Subject: Servo motor for the main axes of heavy robots

Hello,

We supply drives to robot builders, who fit them to the main axes of heavy arms. We need a servo motor with a holding brake, an absolute encoder and a gear on its shaft, 2,000 a year.

It must give 3.7 kW at 2000 rpm from a 200 V three-phase amplifier at 18.6 A, with peaks of 62 N m and speeds up to 2500 rpm. Bearings should last 20,000 hours at rated load.

With power off, the brake must hold 20 N m, even hot and at the end of its wear, within 150 ms of the current being cut. Its 90 V DC supply can sag by 10%. Position must be known before the brake opens, with no homing run: at least 20,000 steps a turn, and turns counted while the machine is off.

The gearbox has a 200 H7 bore for the pilot, 5 mm deep, and four M12 holes on a 235 mm circle. Its wheel needs a straight gear of 22 teeth, module 2.5, 20 degrees, lying 32 to 64 mm in front of the mounting face. A 75 mm bore, 13 to 29 mm in front of that face, is there to steady the shaft. The gearbox is full of grease, which must stay out of the motor. Our cables fit MS3102A24-11P (power) and MS3102A20-29P (signal) receptacles and come from above.

Behind the mounting face there is 310 mm. From the shaft line there is 125 mm to each side and below, and 175 mm above, receptacles included. The motor may weigh 45 kg and is lifted by crane. Fitters must be able to free a stuck motor without levers, and to change a worn gear without changing the motor.

Expect 40 °C, oil mist and dust (IP54), and knocks of 5 g in any direction.

Regards,
Drives purchasing

# The design

**What the ratings ask**

3.7 kW at 2000 rpm is 3700 / 209 = 17.7 N m, so at 18.6 A I need 0.95 N m/A. The gear's pitch radius is 27.5 mm, which makes the tooth force 17.7 / 0.0275 / cos 20° = 690 N at rated torque and 2,400 N at peak. A 5 g knock on a rotor of about 10 kg is 490 N along the shaft.

**Short and wide**

Torque goes with rotor diameter squared times length. A rotor 123 mm over its magnets and 90 mm long suits the wide, short room. At 90 mm diameter it would need 168 mm of length, and the motor would reach about 360 mm against 310. So I take the 220 mm square that the bolt circle already suggests.

The brake would normally stand in line with the rear bearing. Its 24 mm magnet body would then bring the motor to 306 mm, with 4 mm left for any extra wall. I wrap the body round the bearing's boss instead, and the motor ends 282 mm behind the mounting face.

**Flux, copper and iron**

Eight poles carry samarium-cobalt magnets of 1.08 T, 6.5 mm high, over a magnetic gap of 1 mm. That gives about 0.9 T, and 0.9 × 32.8 × 90 mm² = 2.66 mWb a pole, of which I count on 2.6. Ferrite at about 0.4 T would need well over twice the current. With 48 turns a phase and a winding factor of 0.945, 3 × 4.44 × 4/2π × 48 × 0.945 × 0.0026 = 1.0 N m/A in the gap, which leaves a little for drag. At 2500 rpm the winding then makes 1.0 × 262 / √3 = 151 V between lines, under the amplifier's 200 V. The teeth are 5.6 mm wide on a 10.9 mm pitch and so run at about 1.75 T. That is close to saturation, so the peak torque at 65 A must be measured.

The magnets are 32.8 mm wide so that the cogging of their two edges cancels. They sit in flat pockets of a solid steel core under a 0.4 mm aramid band. The running gap is 0.6 mm. Aluminium balance rings stand 0.1 mm proud of the band, so they touch first if the rotor leans during fitting.

The stator is 180 stamped sheets of 0.5 mm. At 360,000 sheets a year a progressive die is the obvious tool.

**The housing**

The frame has the same section all along, so it is extruded in aluminium 6063 with nine fins a side, then bored. In iron it would weigh about 6 kg more and take the motor to about 45 kg, the limit. The price is the stator's grip: 0.19 mm of shrink loses 0.16 mm when hot. A 5 mm pin through the frame therefore keys the stack. If it carried the whole 62 N m, it would see 62 / 0.095 = 650 N, or 33 MPa in shear.

The front flange and rear bracket hold the bearings and are sand cast in grey iron, then turned. An aluminium bore of 90 mm would open 0.06 mm more than the steel bearing over 60 K, against 0.02 mm of play. Spigots of 191 mm with O-rings centre both on the frame, and four M8 screws and a dowel hold each joint.

**Shaft, bearings and gear**

A 6308 in the flange is clamped both ways by a retainer, because a 490 N knock would beat the 150 N wave washer behind the other bearing. That one, a 6306, floats, since the aluminium frame grows more than the shaft.

The 75 mm bore in the gearbox takes a 6009 on the gear's hub. The tooth force acts 27 mm outside it, and the 6308 is 42.5 mm behind it, so it carries 690 × 69.5 / 42.5 = 1.13 kN. With a capacity near 21 kN that is about 54,000 hours at 2000 rpm. Three bearings in line do need the customer's bore to run true to his pilot bore.

A gear cut on the shaft would mean a new rotor when it wears. A plain keyed bore would hammer its key at every reversal. I put a separate pinion on a 1:10 taper, drawn on by an M8 screw with 15 kN. Friction carries 15 kN × 0.12 / 0.17 × 14 mm = 148 N m, over twice the peak, and the key is a reserve. The pinion is 16MnCr5, hobbed, carburised and ground in the taper and on the bearing seat. A pressed cap keeps grease off the screw. A 35 mm lip seal on a hardened track keeps it out of the motor.

The taper locks itself, and the 3 mm behind the hub are too little for a puller's claws. So the room under the cap has an M36 × 1.5 thread. With the screw and its washer out, a threaded plug goes in, and an M16 screw through the plug presses on the shaft's end. Freeing the gear takes 15 kN × (0.12 - 0.05) / 0.17 = 6 kN, or 13 kN if friction has risen to 0.2. Over 6 mm of thread, with about π × 34 × 6 / 2 = 320 mm² in shear, 13 kN is 41 MPa. The thread is masked while the pinion is carburised, so that it doesn't turn brittle. The puller comes with each spare gear.

**A brake that lets go and bites quickly**

Six springs of 121 N press a disc with two linings at 56 mm mean radius: 2 × 0.4 × 726 × 0.056 = 33 N m. Hot and worn, with friction of 0.3 and 704 N of spring force, it holds 24 N m. A single friction face would hold only half that and miss the 20.

The inner pole lies 0.1 mm behind the outer one. This residual gap lets the flux die fast, and I estimate closing in about 60 ms. The disc is stainless steel, so the coil does not drag it against the open armature. Disc, armature and fixed plate are laser cut and ground. The disc's hexagon is 74 mm, wider than the 72 mm bearing, so the closed brake slides over the bearing as one unit.

**Knowing the angle at rest**

An encoder that needs a homing run fails the brief. A glass disc with ten Gray-code tracks and 1024 sine lines, each divided by 32, gives 32,768 steps. I read the angle optically because the open brake sends stray field out of the shaft's end. Turns are to be counted magnetically on a battery in the cabinet, with a ring magnet meant to outweigh that field. The turn sensors and their counter aren't in the model yet. A shim sets the disc's reading gap to 1 mm. The encoder housing, its cover and the connector box are aluminium die castings, which suit thin walls at 2,000 a year.

**Leads, assembly and service**

Phase leads drop from the power receptacle through a window in the frame to the front end turns. The brake's leads run forward through a notch in the laminations, so only one power connector is needed. Unsleeved, they would chafe there at every knock until 90 V reached the frame or the brake dropped in on a moving arm. They therefore lie in a sleeve of coated glass fibre, which stands 2 mm out of the stack at both ends. The sheets' edges give glue little to hold, so the sleeve has a tab of 8 × 7 mm, which is glued to the first sheet's face before the stator enters the frame. The wound stator is shrunk into the hot frame and wired while both ends are open. The rotor then goes in with the flange. The closed brake slides on its hub and is plugged in before the bracket shuts the rear, and four screws from outside hold it. The encoder is then built on the bracket, and its zero is stored with the rotor locked by direct current. The pinion goes on at the end.

Two M8 eyebolts, rated 80 kg each, take the crane. Four M10 holes in the flange jack the motor off its pilot.

**Against the brief**

- Speed: met on paper, as the 151 V induced at 2500 rpm leave room under 200 V for the winding's own drop under load.
- Power at 18.6 A: not shown. The margin is 5% on an estimated flux, which must be calculated with hot magnets before release. Heating at 40 °C and the 62 N m peak are to be tested.
- Bearing life: met at 54,000 h by load against 20,000 h, if the 75 mm bore runs true to the pilot bore. Grease and seal life are to be tested.
- Brake torque: met on paper, 24 N m hot and worn, if the linings keep a friction of 0.3. Closing within 150 ms: to be tested.
- Brake opening on a 10% low supply: to be tested. At the wear limit I estimate 770 N of pull against 704 N of springs, which is thin. If the measured pull is no better, the coil needs more ampere-turns or the linings an earlier wear limit.
- Position: steps met on paper, 32,768 against 20,000. Counting turns with the power off stays open until sensors and a battery-fed counter are chosen and placed on the board. The read head is specified by function and still needs a supplier's part.
- Room: met. 282 mm long of 310, 110 mm to the sides and below of 125, 158 mm above of 175.
- Mass: met by estimate, 39 kg.
- Interfaces, lifting strength and jacking off: met. The pilot stands 4 mm into the 5 mm bore, and holes, gear and 6009 lie where the brief puts them. Each eyebolt alone is rated for 80 kg against the motor's 39 kg, and the jacking threads run through 14 mm of iron. How level the motor hangs from its eyebolts is to be tested.
- Gear change: met on paper. The gear is separate, and a puller in its own M36 thread draws it off the taper with 6 to 13 kN. The tool is to be tested.
- IP54 and 5 g: to be tested. The glass disc is my main worry.

Some smaller weaknesses remain open. The keyways have sharp corners, which need root radii of about 0.2 mm and a fatigue sum at peak torque before release, and the rotor core needs many set-ups.

design.py (build123d, millimetres) builds the pieces and their assembly, and ends with product, the parts list, where each made piece names the folder of its shop programs. Its other words: bodies: what moves as one, the first standing still; joins: how the copies of a body hold; joints: a tree, each at 0 in the pose drawn; after: joints that move first; stops: copies that meet at the end of a range; springs: their two ends; cables: drawn only; order: each copy with the way it comes from, and how far; show: about six seconds of the product at work; stands: false if it is held, hung or bolted down; mounted: what a wall, door or bench holds; part_of: the larger machine; in_place: wound, tied or threaded where it sits; carries: the load of its use; yearly: how many are made in a year; spec: the ratings, loads, sizes and flows of such a product; drives: what moves each axis. Part 1 of 3:

FILE: design.py
"""AC servo motor of a robot's main axis: 3.7 kW, 2000 rpm, 18.6 A, with holding brake, absolute encoder and pinion."""

import functools
import math

from build123d import *


# The shaft lies along x, and a "station" (_AT) is a distance behind the mounting face.
# A piece on the shaft's line is drawn about its own z, which points to the rear; its y points up.
SHAFT_HEIGHT = 110
DRAFT, CORE_DRAFT = 1, 1.5
SAND_STOCK, DIE_STOCK = 2, 0.5
GASKET_SHEET, GASKET = 1, 0.8  # as cut, and squeezed
SLIP = 0.05  # a pilot's clearance, off the inner piece
BEARING_GRIP, BEARING_PLAY = 0.01, 0.02  # seats k5 and H7
LEAD_IN, EDGE_BREAK = 0.5, 0.4  # the second is the chamfer on the iron castings' cut edges
CLEARANCE = {3: 3.4, 4: 4.5, 5: 5.5, 6: 6.6, 8: 9}
PITCH = {3: 0.5, 4: 0.7, 5: 0.8, 6: 1, 8: 1.25, 10: 1.5}

# Front flange: motor flange 220 with a pilot 200 h7 and four M12 bolts on PCD 235
FLANGE_SIDE, FLANGE_CORNER_D, FLANGE_PLATE, FLANGE_LENGTH = 220, 270, 14, 20
PILOT_D, PILOT_HEIGHT, PILOT_RIM, PILOT_DISH = 200, 4, 5, 3
MOUNT_PCD, MOUNT_HOLE, MOUNT_ANGLE, MOUNT_SEAT_D, MOUNT_SEAT_DEPTH = 235, 13.5, 45, 19, 1.5
JACK_PCD, JACK_THREAD, JACK_ANGLE = 250, 10, 53
RELIEF_WIDTH, RELIEF_AT, RELIEF_BLEND = 58, 16, 2  # lets air into the fins' ends
CAST_EDGE, CAST_BLEND = 2.5, 3.5  # the castings' rounded edges, and the blend behind the flange's corners
PLUG_D, PLUG_DEPTH, RETAINER_PCD, RETAINER_ANGLE = 13, 3, 114, 30
FLANGE_WEB_AT, FLANGE_HUB_D, FLANGE_BOSS_D, RIB, RIB_AT, RIBS = 5, 106, 18, 6, 18, 6
RETAINER_SEAT_D, RETAINER_SEAT_AT, RETAINER_SEAL = 11.5, 8, (11, 6.7, 1)  # a bonded seal under each head
SEAL_D, SEAL_OD, SEAL_WIDTH, SEAL_END = 35, 52, 7, 4.5  # DIN 3760 seal 35 x 52 x 7, pressed in from the front against a shoulder
SEAL_SHOULDER_D, CLIP_ROOM_D, CLIP_ROOM_AT = 44, 78, 7

# Tie screws, dowels and spigots between flange, frame and bracket
TIE_PCD, TIE_ANGLE, TIE_THREAD, TIE_SEAT_D, TIE_SEAT_DEPTH, TIE_TAP = 222, 25, 8, 14, 9, 22
TIE_NOTCH_D, TIE_NOTCH_DEPTH = 25, 5
LOCK_WASHERS = {4: (7, 1.2), 8: (12.7, 2)}  # DIN 7980: outside, section
DOWEL_D, DOWEL_HOLE, PIN_GRIP, DOWEL_LENGTH, DOWEL_ANGLE, DOWEL_DEPTH = 5, 5.1, 0.02, 16, 65, 8
SPIGOT_D, SPIGOT_PLAY, SPIGOT_LENGTH, SPIGOT_BORE = 191, 0.12, 8, 178
RING_CORD, RING_GROOVE_D, RING_GROOVE_WIDTH, RING_GROOVE_FROM = 2, 187.8, 2.5, 2.5

# Frame: the section repeats after half a turn, but for the bevel on one lower rail
FRAME_LENGTH, FRAME_R, PAD_WIDTH, SHOULDER_FILLET = 166, 108, 113, 6
FIN, FIN_ROOT_R, FIN_HEIGHTS = 3, 101, (-43.5, -34, -24.5, -15.5, -7.5, 0, 8, 18, 28)
LIP_REACH, RAIL_FROM, RAIL_BEVEL = 103, 39, 6.5
DECK_GROOVE = (32, 40.5)
EYE_THREAD, EYE_TAP, EYE_SIDE = 8, 17, 48.5
EYE_BOLTS = ((135, -EYE_SIDE, -32), (116, EYE_SIDE, 35))  # station, side, turn of the ring
PIN_D, PIN_LENGTH, PIN_AT, PIN_SIDE = 5, 14, 88.5, -3
PLATE_AT, PLATE_LENGTH, PLATE_WIDTH, PLATE_THICK, PLATE_CORNER = 128, 72, 39, 0.25, 3
FRAME_RAW_BORE, FRAME_LAND_D, STATOR_GRIP = 185, 188, 0.19  # the hot frame loses 0.16 of its grip
WINDOW_AT, WINDOW_LENGTH, WINDOW_WIDTH, WINDOW_CORNER = 43.5, 19, 32, 5.5  # for the leads
EARTH_AT, EARTH_THREAD, EARTH_TAP, LUG_THICK, LUG_REACH, LUG_BARREL, LUG_TURN = 61, 4, 8, 0.8, 11, 4.6, 120

# Rear bracket
BRACKET_AT, BRACKET_LENGTH, BRACKET_SIDE = FLANGE_LENGTH + FRAME_LENGTH, 38, 218.5
BRACKET_END = BRACKET_AT + BRACKET_LENGTH
BRACKET_WALL, BRACKET_ROOM_D, BRACKET_BOSS_D, BRACKET_BOSS_FROM, BRAKE_SEAT, BRAKE_SEAT_D = 6, 202, 86, 6, 28, 172
BACK_SEAT_D, BACK_SEAT_HEIGHT, ROOM_SLOPE = 166, 1, 9  # the room slopes in under the tie screws' seats
REAR_CLIP_ROOM_D, REAR_CLIP_ROOM, TAIL_HOLE = 48, 2, 21
REGISTER_D, REGISTER_HEIGHT, CARRIER_PILOT_D, CARRIER_PILOT = 110, 4, 30, 2

# Encoder housing and cover
HOUSING_AT, HOUSING_LENGTH = BRACKET_END + GASKET, 45
HOUSING_SIDE, HOUSING_PAD, HOUSING_R, HOUSING_BOSS, HOUSING_TOP = 120, 68.6, 59, 41, 67.5
HOUSING_WALL, HOUSING_INNER_R, HOUSING_ROOF, HOUSING_LUG = 3.5, 54.6, 61.5, 22
COVER_SCREW, COVER_THREAD, COVER_TAP, COVER_DRILL = (54, -28.5), 4, 7, 8.1  # the holes are blind, with flat floors
COVER_AT, COVER_WALL = HOUSING_AT + HOUSING_LENGTH + GASKET, 2.5
CROWN_SIDE, CROWN_R, CROWN_PAD, CROWN_HEIGHT, CROWN_EDGE = 117, 57, 45, 7, 1.2  # the cover rises between the four screws' ledges
DOME_R, DOME_TOP_R, DOME_HEIGHT, COVER_LIP, COVER_LIP_R = 54, 41, 11, 3, 53.2
CROWN_WALL, CROWN_ROOM_DRAFT, COVER_BLEND, COVER_LUG = 3, 4, 0.6, 3  # the crown is cored to an even wall
COVER_KEY, COVER_KEY_AT = 2.4, 57.8  # a peg, which enters only under the receptacle's seat

# Connector box and receptacles (MIL-C-5015): flange side, hole pitch, thread, bore, rear shell
BOX_AT, BOX_SIDE, BOX_HEIGHT, BOX_CORNER = 47, 46.5, 25, 3
BOX_WALL, BOX_BOSS_D, BOX_LAND_D, BOX_TAP, BOX_GASKET_HOLE = 3, 11, 6.6, 7, 36
POWER_SHELL = dict(side=44.5, pitch=34.9, thread=38.1, bore=33.5, rear=34, height=23)  # MS3102A24-11P, 1 1/2-18 UNEF
SIGNAL_SHELL = dict(side=38.1, pitch=29.4, thread=31.8, bore=27.5, rear=27, height=22)  # MS3102A20-29P, 1 1/4-18 UNEF
SHELL_FLANGE, SHELL_PITCH, SHELL_REAR, INSERT_FACE, CUP_END = 3.2, 1.41, 8, 6, 13
SIGNAL_AT, SIGNAL_HOLE, SHELL_THREAD = 250, 28, 3
POWER_PINS = [(0, side * 9.3) for side in (-1, 0, 1)]
SMALL_PINS = [(row * 7.8, side * 6.3) for row in (-1, 1) for side in (-1, 0, 1)]
CONTACTS = {8: 3.6, 12: 2.4, 16: 1.6}  # contact size: pin diameter
SIGNAL_RINGS = ((8.6, 11), (4.2, 6))  # radius, contacts

# Pinion and its support bearing
TEETH, MODULE, PRESSURE_ANGLE, BACKLASH = 22, 2.5, 20, 0.15
PINION_AT, PINION_FACE, PINION_SHOULDER, PINION_SHOULDER_D, PINION_LENGTH = -64, 32, 3, 52, 58
CAP_D, CAP_DEPTH, CAP_THICK = 39, 7, 3
WASHER_ROOM_D, WASHER_SEAT, WASHER_D, WASHER_THICK, CAP_THREAD = 36.5, 16, 34, 8, 4
PULLER_THREAD, PULLER_END = 36, 13  # M36 x 1.5, from the cap's seat to the washer's room; the washer passes its crests
# The pinion sits on a 1:10 taper (ISO 775), 30 at its large end. The screw's 15 kN grip it with 24 MPa, which carry 145 N m; the key is a reserve
NOSE_D, TAPER, TAPER_GRIP, TAPER_ROOM = 30, 0.1, 0.01, 1  # the pinion stays clear of the shaft's shoulder, and the washer of its end
PINION_END = PINION_AT + PINION_LENGTH
SUPPORT_BEARING = (45, 75, 16)  # 6009, with clearance C3, as the taper widens its seat
CLIPS = {30: (1.5, 28.6, 1.6, 5, 3.5), 40: (1.75, 37.5, 1.85, 6, 4.4), 45: (1.75, 42.5, 1.85, 6.7, 4.7)}  # DIN 471: thickness, groove, its width, lug, back

# Bearings and shaft
FRONT_BEARING, FRONT_BEARING_AT = (40, 90, 23), 10  # 6308
REAR_BEARING, REAR_BEARING_AT, WAVE_HEIGHT = (30, 72, 19), 194, 3  # 6306
RETAINER_AT, RETAINER_PILOT, RETAINER_THICK, RETAINER_D, RETAINER_BORE = FRONT_BEARING_AT + FRONT_BEARING[2], 2, 7, 126, 80
RETAINER_NIP = 0.2  # the retainer stands off the hub, so that it clamps the bearing
SHAFT_AT, TRACK_AT = PINION_AT + WASHER_SEAT + TAPER_ROOM, PINION_END + TAPER_ROOM
TRACK_END, TRACK_LEAD, TRACK_LEAD_ANGLE = 5, 2, 20  # the seal's track, with a cone for its lip
COLLAR_D, CORE_BORE, WAIST_D, NECK_D, TAIL_D = 52, 48, 42, 20, 12
NOSE_THREAD, NOSE_TAP, TAIL_THREAD, TAIL_PITCH, NECK_AT, SHAFT_END = 8, 20, 10, 0.75, 217, 252
SHRINK, RING_SHRINK = 0.05, 0.09  # of the core, and of the aluminium rings, which lose 0.05 when hot
KEY_WIDTH, KEY_HEIGHT, KEY_SHAFT_DEPTH, KEY_HUB_DEPTH = 8, 7, 4, 3.3  # DIN 6885
PINION_KEY, BRAKE_KEY = (-26, 25), (184, 18)  # station, length

# Stator: 36 slots, star winding for 8 poles, 12 coils of 4 turns in each phase; 2.6 mWb a pole give 18 N m at 18.6 A
STATOR_AT, STATOR_D, STATOR_BORE, SHEET, SHEETS, SLOTS = 52, 190, 125, 0.5, 180, 36
STACK = SHEET * SHEETS
SLOT_MOUTH, SLOT_NECK_R, SLOT_SHOULDER_R, SLOT_BOTTOM_R, TOOTH, SLOT_CORNER = 3, 63.5, 64.5, 81, 5.6, 1.5
KEYWAY_DEPTH, PIN_PLAY, LEAD_NOTCH_SIDE, LEAD_NOTCH_WIDTH, LEAD_NOTCH_R, WELD_NOTCH_R, WELD_ANGLES = 4, 0.2, 5.2, 4.4, 90.5, 2, range(5, 360, 60)
LINER, LINER_CUFF, WEDGE, WEDGE_R, WEDGE_LEG_R = 0.25, 3, 0.4, 65, 69  # the wedge's legs lap 4.5 inside the liner
LEAD_SLEEVE, SLEEVE_WALL, SLEEVE_CUFF, SLEEVE_TAB = (4.3, 2.7), 0.35, 2, (8, 7)  # it keeps the brake's leads off the sheets' edges
END_TURN_GAP, END_TURN_LENGTH, END_TURN_R, END_TURN_ROUND = 4, 17, (66, 86), 7
THERMOSTAT, THERMOSTAT_ANGLE = (3.5, 7, 10), 240  # thickness, width, arc

# Rotor: 8 poles of 3 loaf magnets, each pole in a flat pocket of the core; magnetic gap 1 at least, running gap 0.6, and 0.5 at the end rings, which guard the band.
# The magnets' width is the one at which their two edges cancel each other's cogging against the slots
CORE_D, CORE_HOLE, CORE_HOLE_PCD, POLES = 118, 20, 78, 8
MAGNET_SEAT, MAGNET_R, MAGNET_WIDTH, MAGNET_PLAY, MAGNET_ROWS = 55, 61.5, 32.8, 0.1, 3
BAND, BALANCE_D, BALANCE_THICK = 0.4, 124, 6

# the coil's 640 ampere-turns pull 950 N or more, until wear opens the gap to 0.5
BRAKE_D, BRAKE_BODY, BRAKE_GAP, BRAKE_PLATE, BRAKE_PLATE_BORE, BRAKE_PCD = 160, 24, 0.3, 6, 88, 144
POLE_SETBACK = 0.1  # within 0.02; the inner pole keeps this gap to the open armature, so that the flux dies fast and the brake closes in about 60 ms
COIL_R, COIL_DEPTH, COIL_SUNK, LEAD_SLOT, COIL_LEAD_FROM = (50, 64), 18, 1, 6.5, 15  # the leads' slot is open at the pole face
SPRINGS, SPRING_D, SPRING_WIRE, SPRING_COILS, SPRING_FITTED, SPRING_FREE, SPRING_POCKET = 6, 9.6, 1.6, 7, 18, 24.5, 10.2
SPACER_D, SPACER_ANGLE, SPACER_PLAY, BRAKE_THREAD, BRAKE_TAP, BRAKE_MOUNT_ANGLE, BRAKE_MOUNT_SEAT = 10, 30, 0.4, 5, 10, 45, (9.5, 6)
SCREW_SEAL, BRAKE_SOCKET, SOCKET_FOOT, BRAKE_PLUG = (9, 5.7, 1), (6, 10, 14), 5, 7
DISC_D, DISC_THICK, HEX, HEX_CORNER, HEX_PLAY = 132, 3, 74, 8, 0.25  # the spacers keep the loose disc within the hub's lead-in
LINING_D, LINING_BORE, LINING = 128, 96, 1.5  # as ground on the disc, with the bond line
HUB_LENGTH, HUB_FLANGE_D, HUB_FLANGE, HUB_HEX_END, HUB_LEAD_IN, HUB_NOSE_D, HUB_BORE = 20, 84, 4.5, 12, 2, 44, REAR_BEARING[0] + 0.03
BRAKE_AT = BRACKET_AT + BRAKE_SEAT - BRAKE_BODY
ARMATURE_AT = BRAKE_AT - BRAKE_GAP - BRAKE_PLATE
DISC_AT = ARMATURE_AT - LINING - DISC_THICK
PLATE_BACK = DISC_AT - LINING
HUB_AT = REAR_BEARING_AT - HUB_LENGTH

# Encoder, and a ring magnet that counts turns.
# Ten Gray-code tracks and the sine and cosine of 1024 lines give 15 bits of angle at rest, for commutation and position.
# The lines are 0.17 apart, so their shadow is read through a gap of 0.5 to 1.5, and 0.2 off centre. A shim sets the gap to 1;
# the warm frame opens it by 0.16, and the front bearing's end play closes it by 0.2 at most.
# The ring magnet's field at the turn sensors is three times the stray field that the open brake sends out of the shaft's end.
CARRIER_AT, CARRIER_D, CARRIER_BORE, CARRIER_FLOOR, CARRIER_HEIGHT = BRACKET_END + REGISTER_HEIGHT, 94, 78, 4, 19
CARRIER_PCD, CARRIER_ANGLES, CARRIER_THREAD, CARRIER_TAP = 56, (90, 200, 340), 4, 7.5  # uneven, so that it fits one way only
BOARD_PCD, BOARD_THREAD, BOARD_TAP, BOARD_PIN, BOARD_PIN_DEPTH, BOARD_PIN_HOLE, BOARD_PIN_ANGLES = 86, 3, 8, (3, 8), 5.5, 3.1, (0, 170)
CODE_AT, CODE_D, CODE_BORE, CODE_THICK, CODE_PLAY = 240, 66, 20, 1.5, 0.2  # the play is for centring the disc
OPTICS_R, GRATING_GAP, GRATING_THICK, DETECTOR_SIZE = 28, 1, 1, (12, 10)
SHIM_D, SHIM = 18, 0.5  # DIN 988
CODE_HUB_AT, CODE_HUB_LENGTH, CODE_FLANGE_D, CODE_FLANGE, COUNT_MAGNET_D, COUNT_MAGNET = 233, 12, 32, 3, 38, 3
EMITTER_SIZE, EMITTER_R, EMITTER_SUNK, LENS_D, CARRIER_SLOT, CARRIER_SILL = (12, 16, 7), 29.5, 1, 9, 6.5, 5  # the leads leave by a slot in the carrier's wall
BOARD_AT, BOARD_THICK, BOARD_HOLE, BOARD_ANGLE = CARRIER_AT + CARRIER_HEIGHT, 1.6, 24, 90
HEADER_R, HEADER_WAYS, EMITTER_HEADER_R, EMITTER_WAYS = 30, 12, 36, 2
HEADER_PITCH, HEADER_HEIGHT, HEADER_PLUG_HEIGHT = 2, 6, 8  # JST PH


def C(size):
    """A chamfered corner of an outline."""
    return chamfer, size


def R(size):
    """A rounded corner of an outline."""
    return fillet, size


def polar(radius, angle):
    return radius * math.cos(math.radians(angle)), radius * math.sin(math.radians(angle))


def bolt_circle(pcd, count, angle=0):
    return [polar(pcd / 2, angle + 360 * k / count) for k in range(count)]


def square_pattern(pitch):
    return [(a * pitch / 2, b * pitch / 2) for a, b in ((1, 1), (-1, 1), (-1, -1), (1, -1))]


def lean(height, angle=DRAFT):
    return height * math.tan(math.radians(angle))


def drill_depth(thread, tapped):
    return tapped + 2.5 * PITCH[thread]


TIE_HOLES = bolt_circle(TIE_PCD, 4, TIE_ANGLE)
FRONT_DOWEL, REAR_DOWEL = bolt_circle(TIE_PCD, 2, DOWEL_ANGLE)
MOUNT_HOLES = bolt_circle(MOUNT_PCD, 4, MOUNT_ANGLE)
JACK_HOLES = bolt_circle(JACK_PCD, 4, JACK_ANGLE)
RETAINER_HOLES = bolt_circle(RETAINER_PCD, 3, RETAINER_ANGLE)
SPRING_HOLES = bolt_circle(BRAKE_PCD, SPRINGS)
SPACER_HOLES = bolt_circle(BRAKE_PCD, 3, SPACER_ANGLE)
BRAKE_MOUNT_HOLES = bolt_circle(BRAKE_PCD, 4, BRAKE_MOUNT_ANGLE)
CARRIER_HOLES = [polar(CARRIER_PCD / 2, angle) for angle in CARRIER_ANGLES]
BOARD_HOLES = bolt_circle(BOARD_PCD, 3, BOARD_ANGLE)
BOARD_PINS = [polar(BOARD_PCD / 2, angle) for angle in BOARD_PIN_ANGLES]
CORE_HOLES = bolt_circle(CORE_HOLE_PCD, POLES)
COVER_HOLES = bolt_circle(2 * math.hypot(*COVER_SCREW), 4, math.degrees(math.atan2(COVER_SCREW[1], COVER_SCREW[0])))
BOX_HOLES = square_pattern(POWER_SHELL["pitch"])
SIGNAL_HOLES = square_pattern(SIGNAL_SHELL["pitch"])
SIGNAL_PINS = [pin for radius, count in SIGNAL_RINGS for pin in bolt_circle(2 * radius, count)]
UP = (Align.CENTER, Align.CENTER, Align.MIN)
DOWN = (Align.CENTER, Align.CENTER, Align.MAX)


def outline(points, plane=Plane.XY):
    """A face through corner points (u, v), each with its chamfer C() or radius R() if it has one."""
    with BuildSketch() as face:
        Polygon(*[point[:2] for point in points], align=None)
        for u, v, *treatment in points:
            for operation, size in treatment:
                operation(face.vertices().sort_by_distance((u, v, 0))[0], size)
    return plane * face.sketch


def half_section(points):
    """The half section of a round piece, through points (radius, z)."""
    return outline(points, Plane.XZ)


def blind_hole(d, depth, drill=None, drilled=None, flat=False):
    """The room of a drilled hole that runs down from z = 0; with drill and drilled, d is a thread and depth its tapped length."""
    r, end = (drill or d) / 2, drilled or depth
    step = [(d / 2, -depth), (r, -depth)] if drill else []
    with BuildPart() as room:
        revolve(half_section([(0, 0), (d / 2, 0), *step, (r, -end), (0, -end - (0 if flat else 0.6 * r))]), axis=Axis.Z)
    return room.part


def tap_drill(thread):
    return round(thread - PITCH[thread] + 0.01, 1)


def tapped_hole(thread, depth, drilled=None, flat=False):
    return blind_hole(thread, depth, tap_drill(thread), drilled or drill_depth(thread, depth), flat)


def broken_mouth(d):
    """The room of the chamfer on the mouth of a hole that runs down from z = 0."""
    with BuildPart() as room:
        Cone(d / 2 - EDGE_BREAK, d / 2 + EDGE_BREAK, 2 * EDGE_BREAK, align=DOWN)
    return room.part


def rim(piece, z):
    """The outer edge of a piece's face at the height z."""
    return piece.faces().filter_by(Plane.XY).filter_by_position(Axis.Z, z, z).sort_by(SortBy.AREA)[-1].outer_wire()


def from_behind(points, z):
    """Places on a face that looks along +z."""
    return [Pos(x, y, z) for x, y in points]


def from_front(points, z):
    """Places on a face that looks along -z."""
    return [Pos(x, y, z) * Rot(180, 0, 0) for x, y in points]


def from_above(points, y):
    """Places (x, z) on a face that looks up."""
    return [Pos(x, y, z) * Rot(-90, 0, 0) for x, z in points]


def cross(side, pad, radius, inner, outer, plane=Plane.XY, boss=None):
    """A circle with four flat pads; boss (width, height) stands on the upper one."""
    with BuildSketch() as face:
        Circle(radius)
        Rectangle(side, pad)
        Rectangle(pad, side)
        if boss:
            Rectangle(*boss, align=(Align.CENTER, Align.MIN))
        fillet([v for v in face.vertices() if abs(math.hypot(v.X, v.Y) - radius) < 0.01], inner)
        sharp = [v for v in face.vertices() if sum(e.geom_type == GeomType.LINE and e.distance_to(v) < 0.01 for e in face.edges()) == 2]
        fillet(sharp, outer)
    return plane * face.sketch


# ---------------------------------------------------------------- Flange, frame and bracket

def spigot(base, way):
    """A spigot's outside with its O-ring groove, from its root on the joint face to its tip."""
    r, floor = (SPIGOT_D - SPIGOT_PLAY) / 2, RING_GROOVE_D / 2
    near, far = base + way * RING_GROOVE_FROM, base + way * (RING_GROOVE_FROM + RING_GROOVE_WIDTH)
    return [(r, base), (r, near), (floor, near), (floor, far), (r, far), (r, base + way * SPIGOT_LENGTH, C(1))]


HUB_END = RETAINER_AT + RETAINER_PILOT - RETAINER_NIP
FRONT_SEAT_R, REAR_SEAT_R = (FRONT_BEARING[1] + BEARING_PLAY) / 2, (REAR_BEARING[1] + BEARING_PLAY) / 2
FLANGE_BORE = [(FRONT_SEAT_R, HUB_END, C(1)), (FRONT_SEAT_R, FRONT_BEARING_AT), (CLIP_ROOM_D / 2, FRONT_BEARING_AT),
               (CLIP_ROOM_D / 2, CLIP_ROOM_AT), (SEAL_SHOULDER_D / 2, CLIP_ROOM_AT)]
SEAL_SEAT = [(SEAL_SHOULDER_D / 2, SEAL_END), (SEAL_OD / 2, SEAL_END), (SEAL_OD / 2, -PILOT_DISH, C(LEAD_IN))]
FLANGE_FACE = [(PILOT_D / 2 - PILOT_RIM - 4, -PILOT_DISH), (PILOT_D / 2 - PILOT_RIM, -PILOT_HEIGHT),
               ((PILOT_D - 0.02) / 2, -PILOT_HEIGHT, C(LEAD_IN)), ((PILOT_D - 0.02) / 2, 0)]


def flange_rib(inner, outer):
    """A rib with its rounded foot, along +x."""
    side = [(RIB / 2 + 3, FLANGE_WEB_AT - 1), (RIB / 2 + 3, FLANGE_WEB_AT), (RIB / 2, FLANGE_WEB_AT, R(2)), (RIB / 2 - lean(RIB_AT - FLANGE_WEB_AT, 2), RIB_AT, R(1.5))]
    with BuildPart() as rib:
        extrude(outline([*side, *[(-u, v, *corner) for u, v, *corner in side[::-1]]], Plane.YZ.offset(inner)), amount=outer - inner, dir=(1, 0, 0))
    return rib.part


def flange_relief():
    """The room of a relief with its rounded floor, at the side +x."""
    with BuildPart() as relief:
        with BuildSketch(Pos(FLANGE_SIDE / 2, 0, RELIEF_AT)):
            RectangleRounded(2 * (FLANGE_SIDE / 2 - FIN_ROOT_R - 1), RELIEF_WIDTH, 4)
        extrude(amount=FLANGE_LENGTH + SAND_STOCK, taper=-10)
        fillet(relief.faces().sort_by(Axis.Z)[0].edges(), RELIEF_BLEND)
    return relief.part


@functools.cache
def flange_casting():
    """The flange as it leaves the sand, parted at its front face."""
    parting, top = -SAND_STOCK, FLANGE_LENGTH + SAND_STOCK
    lip, hub_top = top + SPIGOT_LENGTH, HUB_END + SAND_STOCK
    ring, spigot_r, hub, pilot, bore = SPIGOT_BORE / 2, SPIGOT_D / 2 + SAND_STOCK, FLANGE_HUB_D / 2, PILOT_D / 2 + SAND_STOCK, FRONT_BEARING[1] / 2 - SAND_STOCK
    throat, rib, relief = SEAL_SHOULDER_D / 2 - SAND_STOCK, flange_rib(hub - 3, ring + 3), flange_relief()
    with BuildPart() as casting:
        with BuildSketch(Plane.XY.offset(parting)) as plate:
            Rectangle(FLANGE_SIDE, FLANGE_SIDE)
            Circle(FLANGE_CORNER_D / 2, mode=Mode.INTERSECT)
            fillet(plate.vertices(), 4)
        extrude(amount=top - parting, taper=DRAFT)
        # behind the plate the corners step back to the frame's section
        corner = math.sqrt(FRAME_R**2 - (PAD_WIDTH / 2) ** 2)
        with BuildSketch(Plane.XY.offset(FLANGE_PLATE)) as corners:
            with PolarLocations(0, 4):
                with Locations((PAD_WIDTH / 2, PAD_WIDTH / 2)):
                    Rectangle(corner, corner, align=(Align.MIN, Align.MIN))
            Circle(FRAME_R, mode=Mode.SUBTRACT)
            fillet([v for v in corners.vertices() if math.hypot(v.X, v.Y) < FRAME_R + 0.1], SHOULDER_FILLET)
        extrude(amount=top, taper=-CORE_DRAFT, mode=Mode.SUBTRACT)
        ledges = casting.faces().filter_by(Plane.XY).filter_by_position(Axis.Z, FLANGE_PLATE, FLANGE_PLATE)
        fillet([edge for edge in ledges.edges() if math.hypot((edge @ 0.5).X, (edge @ 0.5).Y) < FRAME_R + 10], CAST_BLEND)
        ledges = casting.faces().filter_by(Plane.XY).filter_by_position(Axis.Z, FLANGE_PLATE, FLANGE_PLATE)
        fillet([edge for edge in ledges.edges() if math.hypot((edge @ 0.5).X, (edge @ 0.5).Y) > FLANGE_CORNER_D / 2 - 10], CAST_EDGE)
        with PolarLocations(0, 4):
            add(relief, mode=Mode.SUBTRACT)
        revolve(half_section([(0, 0), (0, -PILOT_DISH - SAND_STOCK), (PILOT_D / 2 - PILOT_RIM - 6, -PILOT_DISH - SAND_STOCK), (PILOT_D / 2 - PILOT_RIM - 1, -PILOT_HEIGHT - SAND_STOCK),
                              (pilot, -PILOT_HEIGHT - SAND_STOCK), (pilot + 0.5, parting, R(2)), (pilot + 3, parting), (pilot + 3, 0)]), axis=Axis.Z)
        revolve(half_section([(0, top - 1), (spigot_r + 3, top - 1), (spigot_r + 3, top), (spigot_r + 0.5, top, R(2)), (spigot_r, lip), (hub + 6, lip), (hub + 6, hub_top), (0, hub_top)]), axis=Axis.Z)
        # the room for the winding's end turns, and the hub's bore
        revolve(half_section([(hub - 1, hub_top + 1), (hub, FLANGE_WEB_AT, R(4)), (ring - 1, FLANGE_WEB_AT, R(4)), (ring + 0.3, hub_top + 1)]), axis=Axis.Z, mode=Mode.SUBTRACT)
        revolve(half_section([(0, hub_top + 1), (bore, hub_top + 1), (bore - 1, FRONT_BEARING_AT + SAND_STOCK, R(3)), (throat, FRONT_BEARING_AT + SAND_STOCK, R(3)),
                              (throat - 0.5, parting), (throat, parting - 5), (0, parting - 5)]), axis=Axis.Z, mode=Mode.SUBTRACT)
        with PolarLocations(0, RIBS, RETAINER_ANGLE):
            add(rib)
        with Locations(*from_behind(RETAINER_HOLES, FLANGE_WEB_AT - 1)):
            Cone(FLANGE_BOSS_D / 2, FLANGE_BOSS_D / 2 - 2.5, hub_top - FLANGE_WEB_AT + 1, align=UP)
    return casting.part


@functools.cache
def flange_turned():
    """The flange as it leaves the lathe."""
    beyond, lip = FLANGE_CORNER_D / 2 + 5, FLANGE_LENGTH + SPIGOT_LENGTH
    with BuildPart() as flange:
        add(flange_casting())
        turned = [*FLANGE_BORE, *SEAL_SEAT, *FLANGE_FACE, (beyond, 0), (beyond, FLANGE_LENGTH), *spigot(FLANGE_LENGTH, 1), (CLIP_ROOM_D, lip), (CLIP_ROOM_D, HUB_END)]
        revolve(half_section(turned), axis=Axis.Z, mode=Mode.INTERSECT)
    return flange.part


def make_front_flange():
    with BuildPart() as flange:
        add(flange_turned())
        chamfer(rim(flange, 0).edges() + rim(flange, FLANGE_LENGTH).edges(), EDGE_BREAK)
        with Locations(*from_behind(MOUNT_HOLES, FLANGE_PLATE)):
            CounterBoreHole(MOUNT_HOLE / 2, MOUNT_SEAT_D / 2, MOUNT_SEAT_DEPTH)
        with Locations(*from_front(JACK_HOLES, 0)):
            Hole(JACK_THREAD / 2)
        with Locations(*from_front(TIE_HOLES, 0)):
            CounterBoreHole(CLEARANCE[TIE_THREAD] / 2, TIE_SEAT_D / 2, TIE_SEAT_DEPTH)
        with Locations(*from_front(RETAINER_HOLES, -PILOT_DISH)):
            CounterBoreHole(CLEARANCE[6] / 2, RETAINER_SEAT_D / 2, RETAINER_SEAT_AT + PILOT_DISH)
            Cylinder(PLUG_D / 2, PLUG_DEPTH, align=DOWN, mode=Mode.SUBTRACT)
        with Locations(*from_behind([FRONT_DOWEL], FLANGE_LENGTH)):
            add(blind_hole(DOWEL_HOLE, DOWEL_DEPTH + 2), mode=Mode.SUBTRACT)
        mouths = ((MOUNT_HOLE, from_front(MOUNT_HOLES, 0) + from_behind(MOUNT_HOLES, FLANGE_PLATE - MOUNT_SEAT_DEPTH)), (JACK_THREAD, from_front(JACK_HOLES, 0) + from_behind(JACK_HOLES, FLANGE_PLATE)),
                  (TIE_SEAT_D, from_front(TIE_HOLES, 0)), (PLUG_D, from_front(RETAINER_HOLES, -PILOT_DISH)))
        for d, places in mouths:
            with Locations(*places):
                add(broken_mouth(d), mode=Mode.SUBTRACT)
    return flange.part


@functools.cache
def frame_section():
    """The extruded section, without its bore."""
    half = PAD_WIDTH / 2
    edges = [-half + FIN, *[height + side * FIN / 2 for height in FIN_HEIGHTS for side in (-1, 1)], RAIL_FROM]
    with BuildSketch() as gaps:
        with PolarLocations(0, 2):
            for low, high in zip(edges[::2], edges[1::2]):
                with Locations((0, low)):
                    Rectangle(FRAME_R + 5, high - low, align=(Align.MIN, Align.MIN))
            with Locations((DECK_GROOVE[0], 0), (-DECK_GROOVE[1], 0)):
                Rectangle(DECK_GROOVE[1] - DECK_GROOVE[0], FRAME_R + 5, align=(Align.MIN, Align.MIN))
        Circle(FIN_ROOT_R, mode=Mode.SUBTRACT)
        fillet([v for v in gaps.vertices() if math.hypot(v.X, v.Y) < FIN_ROOT_R + 0.1], 1.5)
    with BuildSketch() as section:
        Circle(FRAME_R)
        Rectangle(PAD_WIDTH, 2 * FRAME_R)
        with PolarLocations(0, 2):  # each side ends in a short lip, and in a bevelled rail for the tie screw
            Polygon((0, -half), (LIP_REACH, -half), (LIP_REACH, -half + FIN), (FRAME_R, edges[1]), (FRAME_R, half - RAIL_BEVEL), (LIP_REACH, half), (0, half), align=None)
        fillet([v for v in section.vertices() if abs(math.hypot(v.X, v.Y) - FRAME_R) < 0.01 and min(abs(v.X), abs(v.Y)) > half - 0.1], SHOULDER_FILLET)
        add(gaps.sketch, mode=Mode.SUBTRACT)
        Polygon((half - RAIL_BEVEL, -FRAME_R), (half, -FRAME_R), (half, -LIP_REACH), align=None, mode=Mode.SUBTRACT)
        lines = section.edges().filter_by(GeomType.LINE)
        fillet([v for v in section.vertices() if sum(line.distance_to(v) < 0.01 for line in lines) == 2], 0.8)
    return section.sketch


STATOR_END = STATOR_AT + STACK
FRAME_FRONT_BORE = [(SPIGOT_D / 2, 0, C(1)), (SPIGOT_D / 2, STATOR_AT - FLANGE_LENGTH - 4), ((STATOR_D - STATOR_GRIP) / 2, STATOR_AT - FLANGE_LENGTH - 2),
                    ((STATOR_D - STATOR_GRIP) / 2, STATOR_END - FLANGE_LENGTH), (FRAME_LAND_D / 2, STATOR_END - FLANGE_LENGTH)]
FRAME_REAR_BORE = [(FRAME_LAND_D / 2, FRAME_LENGTH - SPIGOT_LENGTH - 3), (SPIGOT_D / 2, FRAME_LENGTH - SPIGOT_LENGTH - 1), (SPIGOT_D / 2, FRAME_LENGTH, C(1))]
DECK_EYES = [(side, station - FLANGE_LENGTH) for station, side, _ in EYE_BOLTS]
DECK_BOX = [(x, BOX_AT + z - FLANGE_LENGTH) for x, z in BOX_HOLES]
DECK_EARTH, DECK_PIN, DECK_WINDOW = (0, EARTH_AT - FLANGE_LENGTH), (PIN_SIDE, PIN_AT - FLANGE_LENGTH), (0, WINDOW_AT - FLANGE_LENGTH)


def make_frame():
    with BuildPart() as frame:
        extrude(frame_section(), amount=FRAME_LENGTH, dir=(0, 0, 1))
        beyond = FRAME_R + 20
        revolve(half_section([(beyond, 0), *FRAME_FRONT_BORE, *FRAME_REAR_BORE, (beyond, FRAME_LENGTH)]), axis=Axis.Z, mode=Mode.INTERSECT)
        with Locations(*from_front(TIE_HOLES, 0), *from_behind(TIE_HOLES, FRAME_LENGTH)):
            add(tapped_hole(TIE_THREAD, TIE_TAP), mode=Mode.SUBTRACT)
        with Locations(*from_front([FRONT_DOWEL], 0), *from_behind([REAR_DOWEL], FRAME_LENGTH)):
            add(blind_hole(DOWEL_D - PIN_GRIP, DOWEL_DEPTH + 1), mode=Mode.SUBTRACT)
        for places, thread, depth in ((DECK_EYES, EYE_THREAD, EYE_TAP), (DECK_BOX, SHELL_THREAD, BOX_TAP), ([DECK_EARTH], EARTH_THREAD, EARTH_TAP)):
            with Locations(*from_above(places, FRAME_R)):
                add(tapped_hole(thread, depth), mode=Mode.SUBTRACT)
        with Locations(*from_above([DECK_PIN], FRAME_R)):
            Cylinder((PIN_D - PIN_GRIP) / 2, PIN_LENGTH + 2, align=DOWN, mode=Mode.SUBTRACT)
        with BuildSketch(*from_above([DECK_WINDOW], FRAME_R)):
            RectangleRounded(WINDOW_WIDTH, WINDOW_LENGTH, WINDOW_CORNER)
        extrude(amount=-20, mode=Mode.SUBTRACT)
    return frame.part


BEARING_FLOOR = REAR_BEARING_AT + REAR_BEARING[2] + WAVE_HEIGHT - BRACKET_AT
REGISTER_END = BRACKET_LENGTH + REGISTER_HEIGHT
BRACKET_BORE = [(REAR_SEAT_R, BRACKET_BOSS_FROM, C(1)), (REAR_SEAT_R, BEARING_FLOOR), (REAR_CLIP_ROOM_D / 2, BEARING_FLOOR),
                (REAR_CLIP_ROOM_D / 2, BEARING_FLOOR + REAR_CLIP_ROOM), (TAIL_HOLE / 2, BEARING_FLOOR + REAR_CLIP_ROOM)]
BRACKET_RECESS = [(TAIL_HOLE / 2, REGISTER_END - CARRIER_PILOT - 0.5), (CARRIER_PILOT_D / 2, REGISTER_END - CARRIER_PILOT - 0.5), (CARRIER_PILOT_D / 2, REGISTER_END, C(LEAD_IN))]
BRACKET_REGISTER = [((REGISTER_D - SLIP) / 2, REGISTER_END, C(LEAD_IN)), ((REGISTER_D - SLIP) / 2, BRACKET_LENGTH)]


@functools.cache
def bracket_pattern():
    """The bracket's outside as cast, parted at its joint face."""
    parting, top, spigot_r, register = -SAND_STOCK, BRACKET_LENGTH + SAND_STOCK, SPIGOT_D / 2 + SAND_STOCK, REGISTER_D / 2 + SAND_STOCK
    with BuildPart() as pattern:
        back = BRACKET_LENGTH - BACK_SEAT_HEIGHT
        extrude(cross(BRACKET_SIDE, PAD_WIDTH, FRAME_R + 0.5, SHOULDER_FILLET, CAST_EDGE + 1, Plane.XY.offset(parting)), amount=back - parting, dir=(0, 0, 1), taper=DRAFT)
        fillet(pattern.faces().sort_by(Axis.Z)[-1].edges(), CAST_EDGE)
        revolve(half_section([(0, top), (BACK_SEAT_D / 2, top), (BACK_SEAT_D / 2 + 1, back, R(2)), (BACK_SEAT_D / 2 + 4, back), (0, BRACKET_LENGTH / 2)]), axis=Axis.Z)
        for radius, root, tip in ((spigot_r, parting, parting - SPIGOT_LENGTH), (register, top, top + REGISTER_HEIGHT)):
            revolve(half_section([(0, tip), (radius, tip), (radius + 0.5, root, R(2)), (radius + 3, root), (0, BRACKET_LENGTH / 2)]), axis=Axis.Z)
    return pattern.part


@functools.cache
def bracket_core(reach=1):
    """The room for the brake and the bearing; it stands out of the spigot by reach."""
    mouth, room, floor, seat = -SPIGOT_LENGTH - SAND_STOCK, BRACKET_ROOM_D / 2, BRACKET_LENGTH - BACK_SEAT_HEIGHT - BRACKET_WALL, BRAKE_SEAT - SAND_STOCK
    boss, bore, boss_end = BRACKET_BOSS_D / 2 + SAND_STOCK, REAR_BEARING[1] / 2 - SAND_STOCK, BRACKET_BOSS_FROM - SAND_STOCK
    with BuildPart() as core:
        revolve(half_section([(0, mouth - reach), (SPIGOT_BORE / 2 - lean(reach + 14, 2), mouth - reach), (SPIGOT_BORE / 2, 4, R(3)), (room, BRACKET_WALL + 1, R(4)),
                              (room - 0.4, floor - ROOM_SLOPE, R(4)), (room - ROOM_SLOPE, floor, R(4)), (BRAKE_SEAT_D / 2 - 2, floor, R(3)),
                              (BRAKE_SEAT_D / 2 - 4, seat, R(2)), (boss + 0.6, seat, R(3)), (boss, boss_end, R(2)), (bore, boss_end, R(2)),
                              (bore - 0.8, BEARING_FLOOR - SAND_STOCK, R(3)), (0, BEARING_FLOOR - SAND_STOCK)]), axis=Axis.Z)
    return core.part


@functools.cache
def bracket_turned():
    """The bracket as it leaves the lathe."""
    beyond = BRACKET_SIDE / 2 + 20
    with BuildPart() as bracket:
        add(bracket_pattern())
        add(bracket_core(), mode=Mode.SUBTRACT)
        turned = [*BRACKET_BORE, *BRACKET_RECESS, *BRACKET_REGISTER, (beyond, BRACKET_LENGTH), (beyond, 0), *spigot(0, -1), (REAR_BEARING[1], -SPIGOT_LENGTH), (REAR_BEARING[1], BRACKET_BOSS_FROM)]
        revolve(half_section(turned), axis=Axis.Z, mode=Mode.INTERSECT)
    return bracket.part


def make_rear_bracket():
    with BuildPart() as bracket:
        add(bracket_turned())
        chamfer(rim(bracket, 0).edges(), EDGE_BREAK)
        with BuildSketch(Plane.XY.offset(BRAKE_SEAT)):  # the brake's seat and pilot
            Circle(BRAKE_SEAT_D / 2)
            Circle((BRACKET_BOSS_D - SLIP) / 2, mode=Mode.SUBTRACT)
        extrude(amount=-BRAKE_SEAT, mode=Mode.SUBTRACT)
        with Locations(*from_behind(TIE_HOLES, BRACKET_LENGTH)):
            CounterBoreHole(CLEARANCE[TIE_THREAD] / 2, TIE_NOTCH_D / 2, TIE_NOTCH_DEPTH)
        with Locations(*from_behind(BRAKE_MOUNT_HOLES, BRACKET_LENGTH)):
            CounterBoreHole(CLEARANCE[BRAKE_THREAD] / 2, BRAKE_MOUNT_SEAT[0] / 2, BRAKE_MOUNT_SEAT[1])
            add(broken_mouth(BRAKE_MOUNT_SEAT[0]), mode=Mode.SUBTRACT)
        with Locations(*from_behind(TIE_HOLES, BRACKET_LENGTH - BACK_SEAT_HEIGHT)):
            add(broken_mouth(TIE_NOTCH_D), mode=Mode.SUBTRACT)
        with Locations(*from_behind(COVER_HOLES, BRACKET_LENGTH)):
            add(tapped_hole(COVER_THREAD, COVER_TAP, COVER_DRILL, flat=True), mode=Mode.SUBTRACT)
        with Locations(*from_behind(CARRIER_HOLES, REGISTER_END)):
            add(tapped_hole(CARRIER_THREAD, CARRIER_TAP), mode=Mode.SUBTRACT)
        with Locations(*from_front([REAR_DOWEL], 0)):
            add(blind_hole(DOWEL_HOLE, DOWEL_DEPTH + 2), mode=Mode.SUBTRACT)
    return bracket.part


# ---------------------------------------------------------------- Die castings, gaskets and rating plate

def housing_outside(inset, top, plane=Plane.XY):
    return cross(HOUSING_SIDE - 2 * inset, HOUSING_PAD - 2 * inset, HOUSING_R - inset, 1.5, 2 - inset, plane, (HOUSING_BOSS - 2 * inset, top))


def housing_inside(inset, plane=Plane.XY):
    """The room in the housing; one corner of each pad stays full for a screw."""
    reach = HOUSING_SIDE / 2 - HOUSING_WALL - inset
    with BuildSketch() as room:
        Circle(HOUSING_INNER_R - inset)
        with PolarLocations(0, 4):
            with Locations((0, inset - HOUSING_LUG)):
                Rectangle(reach, HOUSING_LUG + HOUSING_PAD / 2 - HOUSING_WALL - 2 * inset, align=(Align.MIN, Align.MIN))
        Rectangle(HOUSING_BOSS - 5 - 2 * inset, HOUSING_ROOF - inset, align=(Align.CENTER, Align.MIN))
        fillet(room.vertices(), 1.6)
    return plane * room.sketch


@functools.cache
def housing_casting():
    """The housing as it leaves the die, parted at its front."""
    front, length = Plane.XY.offset(-DIE_STOCK), HOUSING_LENGTH + 2 * DIE_STOCK
    with BuildPart() as casting:
        extrude(housing_outside(0, HOUSING_TOP + DIE_STOCK + lean(length), front), amount=length, dir=(0, 0, 1), taper=DRAFT)
        extrude(housing_inside(0, front), amount=length, dir=(0, 0, 1), taper=CORE_DRAFT, mode=Mode.SUBTRACT)
        with Locations(*from_behind(COVER_HOLES, HOUSING_LENGTH / 2)):  # cored from both ends
            r = CLEARANCE[COVER_THREAD] / 2
            Cone(r, r + lean(length / 2, 2), length / 2, align=UP, mode=Mode.SUBTRACT)
            Cone(r + lean(length / 2, 2), r, length / 2, align=DOWN, mode=Mode.SUBTRACT)
    return casting.part


def make_encoder_housing():
    middle = SIGNAL_AT - HOUSING_AT
    with BuildPart() as housing:
        add(housing_casting())
        with Locations((0, HOUSING_TOP, 0)):  # both ends and the receptacle's seat are faced
            Box(2 * HOUSING_SIDE, 2 * HOUSING_SIDE, HOUSING_LENGTH, align=(Align.CENTER, Align.MAX, Align.MIN), mode=Mode.INTERSECT)
        Cylinder(REGISTER_D / 2, REGISTER_HEIGHT, align=UP, mode=Mode.SUBTRACT)
        with Locations(*from_above([(0, middle)], HOUSING_TOP)):
            Cylinder(SIGNAL_HOLE / 2, 10, align=DOWN, mode=Mode.SUBTRACT)
        with Locations(*from_above([(x, middle + z) for x, z in SIGNAL_HOLES], HOUSING_TOP)):
            Cylinder(SHELL_THREAD / 2, 10, align=DOWN, mode=Mode.SUBTRACT)
    return housing.part

def crown_room():
    """The room under the cover's crown; it leaves four lugs of the lip, which centre the cover."""
    inset, height = CROWN_WALL - lean(COVER_LIP, CROWN_ROOM_DRAFT), COVER_LIP + CROWN_HEIGHT - COVER_WALL
    with BuildPart() as room:
        extrude(cross(CROWN_SIDE - 2 * inset, CROWN_PAD - 2 * inset, CROWN_R - inset, 2, 2.5, Plane.XY.offset(-COVER_LIP)), amount=height, dir=(0, 0, 1), taper=CROWN_ROOM_DRAFT)
        fillet(room.faces().sort_by(Axis.Z)[-1].edges(), CROWN_EDGE)
        with BuildSketch(Plane.XY.offset(-COVER_LIP)):
            with PolarLocations(COVER_LIP_R, 4, 45):
                Rectangle(4 * COVER_LUG, COVER_LUG)
        extrude(amount=height, taper=-CROWN_ROOM_DRAFT, mode=Mode.SUBTRACT)
    return room.part


def make_encoder_cover():
    rise, wall, inset, room = DOME_HEIGHT, COVER_WALL, lean(HOUSING_LENGTH), crown_room()
    with BuildPart() as cover:
        extrude(cross(CROWN_SIDE, CROWN_PAD, CROWN_R, 2, 2), amount=CROWN_HEIGHT, dir=(0, 0, 1), taper=3)
        fillet(cover.faces().sort_by(Axis.Z)[-1].edges(), CROWN_EDGE)
        extrude(housing_outside(inset, HOUSING_TOP), amount=wall, dir=(0, 0, 1), taper=3)
        fillet(cover.faces().filter_by(Plane.XY).filter_by_position(Axis.Z, wall, wall)[0].inner_wires()[0].edges(), COVER_BLEND)
        revolve(half_section([(0, -COVER_LIP), (COVER_LIP_R - 0.2, -COVER_LIP), (COVER_LIP_R, 0, R(COVER_BLEND)), (DOME_R, 0), (DOME_R, CROWN_HEIGHT), (DOME_TOP_R, rise, R(20)), (0, rise)]), axis=Axis.Z)
        revolve(half_section([(0, -COVER_LIP), (COVER_LIP_R - 2, -COVER_LIP), (COVER_LIP_R - 2.5, CROWN_HEIGHT - 2, R(2)), (DOME_TOP_R - 0.5, rise - wall, R(18)), (0, rise - wall)]), axis=Axis.Z, mode=Mode.SUBTRACT)
        add(room, mode=Mode.SUBTRACT)
        with Locations((0, COVER_KEY_AT)):
            Cone(COVER_KEY / 2 - lean(COVER_LIP, CROWN_ROOM_DRAFT), COVER_KEY / 2, COVER_LIP, align=DOWN)
        with Locations(*COVER_HOLES):
            Cone(CLEARANCE[COVER_THREAD] / 2, CLEARANCE[COVER_THREAD] / 2 + 0.15, wall, align=UP, mode=Mode.SUBTRACT)
    return cover.part


def make_connector_box():
    """Lands round the screws reach through both gaskets: they limit the squeeze, and earth the box and the receptacle."""
    height, land, hole = BOX_HEIGHT + 2 * GASKET, BOX_LAND_D / 2, CLEARANCE[SHELL_THREAD] / 2
    with BuildPart() as box:
        with BuildSketch():
            RectangleRounded(BOX_SIDE, BOX_SIDE, BOX_CORNER)
        extrude(amount=BOX_HEIGHT, taper=DRAFT)
        with BuildSketch() as room:
            Rectangle(BOX_SIDE - 2 * BOX_WALL, BOX_SIDE - 2 * BOX_WALL)
            with Locations(*BOX_HOLES):
                Circle(BOX_BOSS_D / 2, mode=Mode.SUBTRACT)
            fillet(room.vertices(), 1.5)
        extrude(amount=BOX_HEIGHT, taper=2, mode=Mode.SUBTRACT)
        with Locations(*from_front(BOX_HOLES, 0), *from_behind(BOX_HOLES, BOX_HEIGHT)):
            Cone(land, land - lean(GASKET, 5), GASKET, align=UP)
        with Locations(*from_behind(BOX_HOLES, -GASKET)):
            Cone(hole + lean(height, CORE_DRAFT), hole, height, align=UP, mode=Mode.SUBTRACT)
    return box.part


def square_gasket(side, hole, screws, screw_hole):
    with BuildPart() as gasket:
        with BuildSketch():
            RectangleRounded(side, side, BOX_CORNER)
            Circle(hole / 2, mode=Mode.SUBTRACT)
            with Locations(*screws):
                Circle(screw_hole / 2, mode=Mode.SUBTRACT)
        extrude(amount=GASKET_SHEET)
    return gasket.part


def make_box_gasket():
    return square_gasket(BOX_SIDE - 0.5, BOX_GASKET_HOLE, BOX_HOLES, BOX_LAND_D + 0.4)


def make_receptacle_gasket():
    return square_gasket(HOUSING_BOSS - 2, SIGNAL_HOLE, SIGNAL_HOLES, CLEARANCE[SHELL_THREAD])


def make_housing_gasket():
    with BuildPart() as gasket:
        with BuildSketch():
            add(housing_outside(0.2, HOUSING_TOP))
            add(housing_inside(0), mode=Mode.SUBTRACT)
            Circle(REGISTER_D / 2 + 0.1, mode=Mode.SUBTRACT)
            with Locations(*COVER_HOLES):
                Circle(CLEARANCE[COVER_THREAD] / 2, mode=Mode.SUBTRACT)
        extrude(amount=GASKET_SHEET)
    return gasket.part


def make_rating_plate():
    with BuildPart() as plate:
        with BuildSketch():
            RectangleRounded(PLATE_LENGTH, PLATE_WIDTH, PLATE_CORNER)
        extrude(amount=PLATE_THICK)
    return plate.part


# ---------------------------------------------------------------- Pinion

def taper_r(station):
    return (NOSE_D + TAPER * (station - PINION_END)) / 2


KEY_SEAT_D = 2 * taper_r(PINION_KEY[0])
TIP_R, ROOT_R = MODULE * (TEETH / 2 + 1), MODULE * (TEETH / 2 - 1.25)
SUPPORT_FROM = PINION_FACE + PINION_SHOULDER
SUPPORT_TO, SUPPORT_SEAT_D = SUPPORT_FROM + SUPPORT_BEARING[2], SUPPORT_BEARING[0] + BEARING_GRIP
PINION_OUTSIDE = [(TIP_R, 0, C(1)), (TIP_R, PINION_FACE, C(1)), (PINION_SHOULDER_D / 2, PINION_FACE), (PINION_SHOULDER_D / 2, SUPPORT_FROM),
                  (SUPPORT_SEAT_D / 2, SUPPORT_FROM), (SUPPORT_SEAT_D / 2, PINION_LENGTH, C(1))]
PINION_BORE = [(CAP_D / 2, 0, C(LEAD_IN)), (CAP_D / 2, CAP_DEPTH), (PULLER_THREAD / 2, CAP_DEPTH), (PULLER_THREAD / 2, PULLER_END), (WASHER_ROOM_D / 2, PULLER_END), (WASHER_ROOM_D / 2, WASHER_SEAT),
               (taper_r(PINION_AT + WASHER_SEAT), WASHER_SEAT), (taper_r(PINION_END), PINION_LENGTH, C(LEAD_IN))]


def tooth_gap():
    """The gap between two involute teeth, about the +x axis."""
    pitch_r, angle = MODULE * TEETH / 2, math.radians(PRESSURE_ANGLE)
    base_r = pitch_r * math.cos(angle)
    start = math.pi / (2 * TEETH) + BACKLASH / (2 * pitch_r) - (math.tan(angle) - angle)
    rolls = [math.sqrt(((TIP_R + 0.5) / base_r) ** 2 - 1) * k / 6 for k in range(7)]
    flank = [polar(base_r * math.hypot(1, t), math.degrees(start + t - math.atan(t))) for t in rolls]
    foot = polar(ROOT_R, math.degrees(start))
    with BuildSketch() as gap:
        with BuildLine():
            for side in (1, -1):
                Spline(*[(x, side * y) for x, y in flank])
            Line(flank[-1], (flank[-1][0], -flank[-1][1]))
            FilletPolyline(flank[0], (ROOT_R, foot[1]), (ROOT_R, -foot[1]), (flank[0][0], -flank[0][1]), radius=0.4 * MODULE)
        make_face()
    return gap.sketch


def clip_groove(d, start):
    """The room of a circlip's groove in a shaft of diameter d."""
    _, floor, width, *_ = CLIPS[d]
    return half_section([(floor / 2, start), (d / 2 + 1, start), (d / 2 + 1, start + width), (floor / 2, start + width)])


def hub_keyway(bore):
    with BuildSketch() as keyway:
        Rectangle(bore / 2 + KEY_HUB_DEPTH, KEY_WIDTH, align=(Align.MIN, Align.CENTER))
    return keyway.sketch


def make_pinion():
    with BuildPart() as pinion:
        revolve(half_section([*PINION_OUTSIDE, *PINION_BORE[::-1]]), axis=Axis.Z)
        revolve(clip_groove(SUPPORT_BEARING[0], SUPPORT_TO), axis=Axis.Z, mode=Mode.SUBTRACT)
        extrude(hub_keyway(KEY_SEAT_D), amount=PINION_LENGTH, mode=Mode.SUBTRACT)
        with BuildSketch():
            with PolarLocations(0, TEETH, 180 / TEETH):
                add(tooth_gap())
        extrude(amount=SUPPORT_FROM, dir=(0, 0, 1), mode=Mode.SUBTRACT)
    return pinion.part


def plain_ring(outside, bore, length, edge=LEAD_IN):
    """The half section of a ring with chamfered edges."""
    return [(outside / 2, 0, C(edge)), (outside / 2, length, C(edge)), (bore / 2, length, C(edge)), (bore / 2, 0, C(edge))]


def turned_piece(points):
    with BuildPart() as piece:
        revolve(half_section(points), axis=Axis.Z)
    return piece.part


COUNTERSINK_D = 2.24 * NOSE_THREAD  # ISO 10642
WASHER_SECTION = [*plain_ring(WASHER_D, CLEARANCE[NOSE_THREAD], WASHER_THICK)[:3], (CLEARANCE[NOSE_THREAD] / 2, (COUNTERSINK_D - CLEARANCE[NOSE_THREAD]) / 2), (COUNTERSINK_D / 2, 0)]
CAP_SECTION = [((CAP_D + 0.06) / 2, 0, C(0.3)), ((CAP_D + 0.06) / 2, CAP_THICK, C(LEAD_IN)), (CAP_THREAD / 2, CAP_THICK), (CAP_THREAD / 2, 0)]


def make_pinion_washer():
    """The screw's 15 kN bend it with 320 MPa."""
    return turned_piece(WASHER_SECTION)


def make_pinion_cap():
    """It closes the screw's room against grease. A long screw in place of its plug bears on the pinion's screw and jacks it out."""
    return turned_piece(CAP_SECTION)


# ---------------------------------------------------------------- Stator

def slot_flank(u, inset=0):
    """The point of a slot's flank at u from the axis; the teeth between the slots are parallel."""
    half = math.pi / SLOTS
    return u, u * math.tan(half) - (TOOTH / 2 + inset) / math.cos(half)


def both_sides(points):
    return [*points, *[(u, -v, *corner) for u, v, *corner in points[::-1]]]


def slot_room(inset, start):
    return both_sides([slot_flank(start, inset), (*slot_flank(SLOT_BOTTOM_R - inset, inset), R(SLOT_CORNER - inset))])


SLOT = both_sides([(STATOR_BORE / 2 - 1.5, SLOT_MOUTH / 2), (SLOT_NECK_R, SLOT_MOUTH / 2), slot_flank(SLOT_SHOULDER_R), (*slot_flank(SLOT_BOTTOM_R), R(SLOT_CORNER))])
# side, width and floor of the keyway for the locking pin, and of the way for the brake's leads; both run through the whole stack
NOTCHES = [(PIN_SIDE, PIN_D + PIN_PLAY, STATOR_D / 2 - KEYWAY_DEPTH), (LEAD_NOTCH_SIDE, LEAD_NOTCH_WIDTH, LEAD_NOTCH_R)]
WEDGE_INSIDE = [slot_flank(WEDGE_R, LINER + WEDGE), slot_flank(WEDGE_LEG_R, LINER + WEDGE), slot_flank(WEDGE_LEG_R, LINER)]
WELD_NOTCHES = [polar(STATOR_D / 2, angle) for angle in WELD_ANGLES]


def make_lamination():
    with BuildPart() as lamination:
        with BuildSketch():
            Circle(STATOR_D / 2)
            Circle(STATOR_BORE / 2, mode=Mode.SUBTRACT)
            with PolarLocations(0, SLOTS):
                add(outline(SLOT), mode=Mode.SUBTRACT)
            for side, width, floor in NOTCHES:
                with Locations((side, floor)):
                    Rectangle(width, 10, align=(Align.CENTER, Align.MIN), mode=Mode.SUBTRACT)
            with Locations(*WELD_NOTCHES):
                Circle(WELD_NOTCH_R, mode=Mode.SUBTRACT)
        extrude(amount=SHEET)
    return lamination.part


def make_slot_liner():
    with BuildPart() as liner:
        with BuildSketch():
            add(outline(slot_room(0, SLOT_SHOULDER_R)))
            add(outline(slot_room(LINER, SLOT_NECK_R)), mode=Mode.SUBTRACT)
        extrude(amount=STACK + 2 * LINER_CUFF, dir=(0, 0, 1))
    return liner.part


def make_slot_wedge():
    """A channel that shuts the slot's mouth; its legs lie between the copper and the liner."""
    back = [(SLOT_NECK_R, SLOT_MOUTH / 2), slot_flank(SLOT_SHOULDER_R, LINER)]
    with BuildPart() as wedge:
        extrude(outline(both_sides([*back, *WEDGE_INSIDE[::-1]])), amount=STACK + 2 * LINER_CUFF, dir=(0, 0, 1))
    return wedge.part


def make_lead_sleeve():
    """A round sleeve, flattened over the brake's two leads; its tab lies on the face of the first sheet."""
    width, height = LEAD_SLEEVE
    with BuildPart() as sleeve:
        with BuildSketch():
            SlotOverall(width, height)
            SlotOverall(width - 2 * SLEEVE_WALL, height - 2 * SLEEVE_WALL, mode=Mode.SUBTRACT)
        extrude(amount=STACK + 2 * SLEEVE_CUFF)
        with BuildSketch(Plane.XY.offset(SLEEVE_CUFF - SLEEVE_WALL)):
            Rectangle(SLEEVE_TAB[0], height / 2 + SLEEVE_TAB[1], align=(Align.CENTER, Align.MAX))
            SlotOverall(width - 2 * SLEEVE_WALL, height - 2 * SLEEVE_WALL, mode=Mode.SUBTRACT)
        extrude(amount=SLEEVE_WALL)
    return sleeve.part
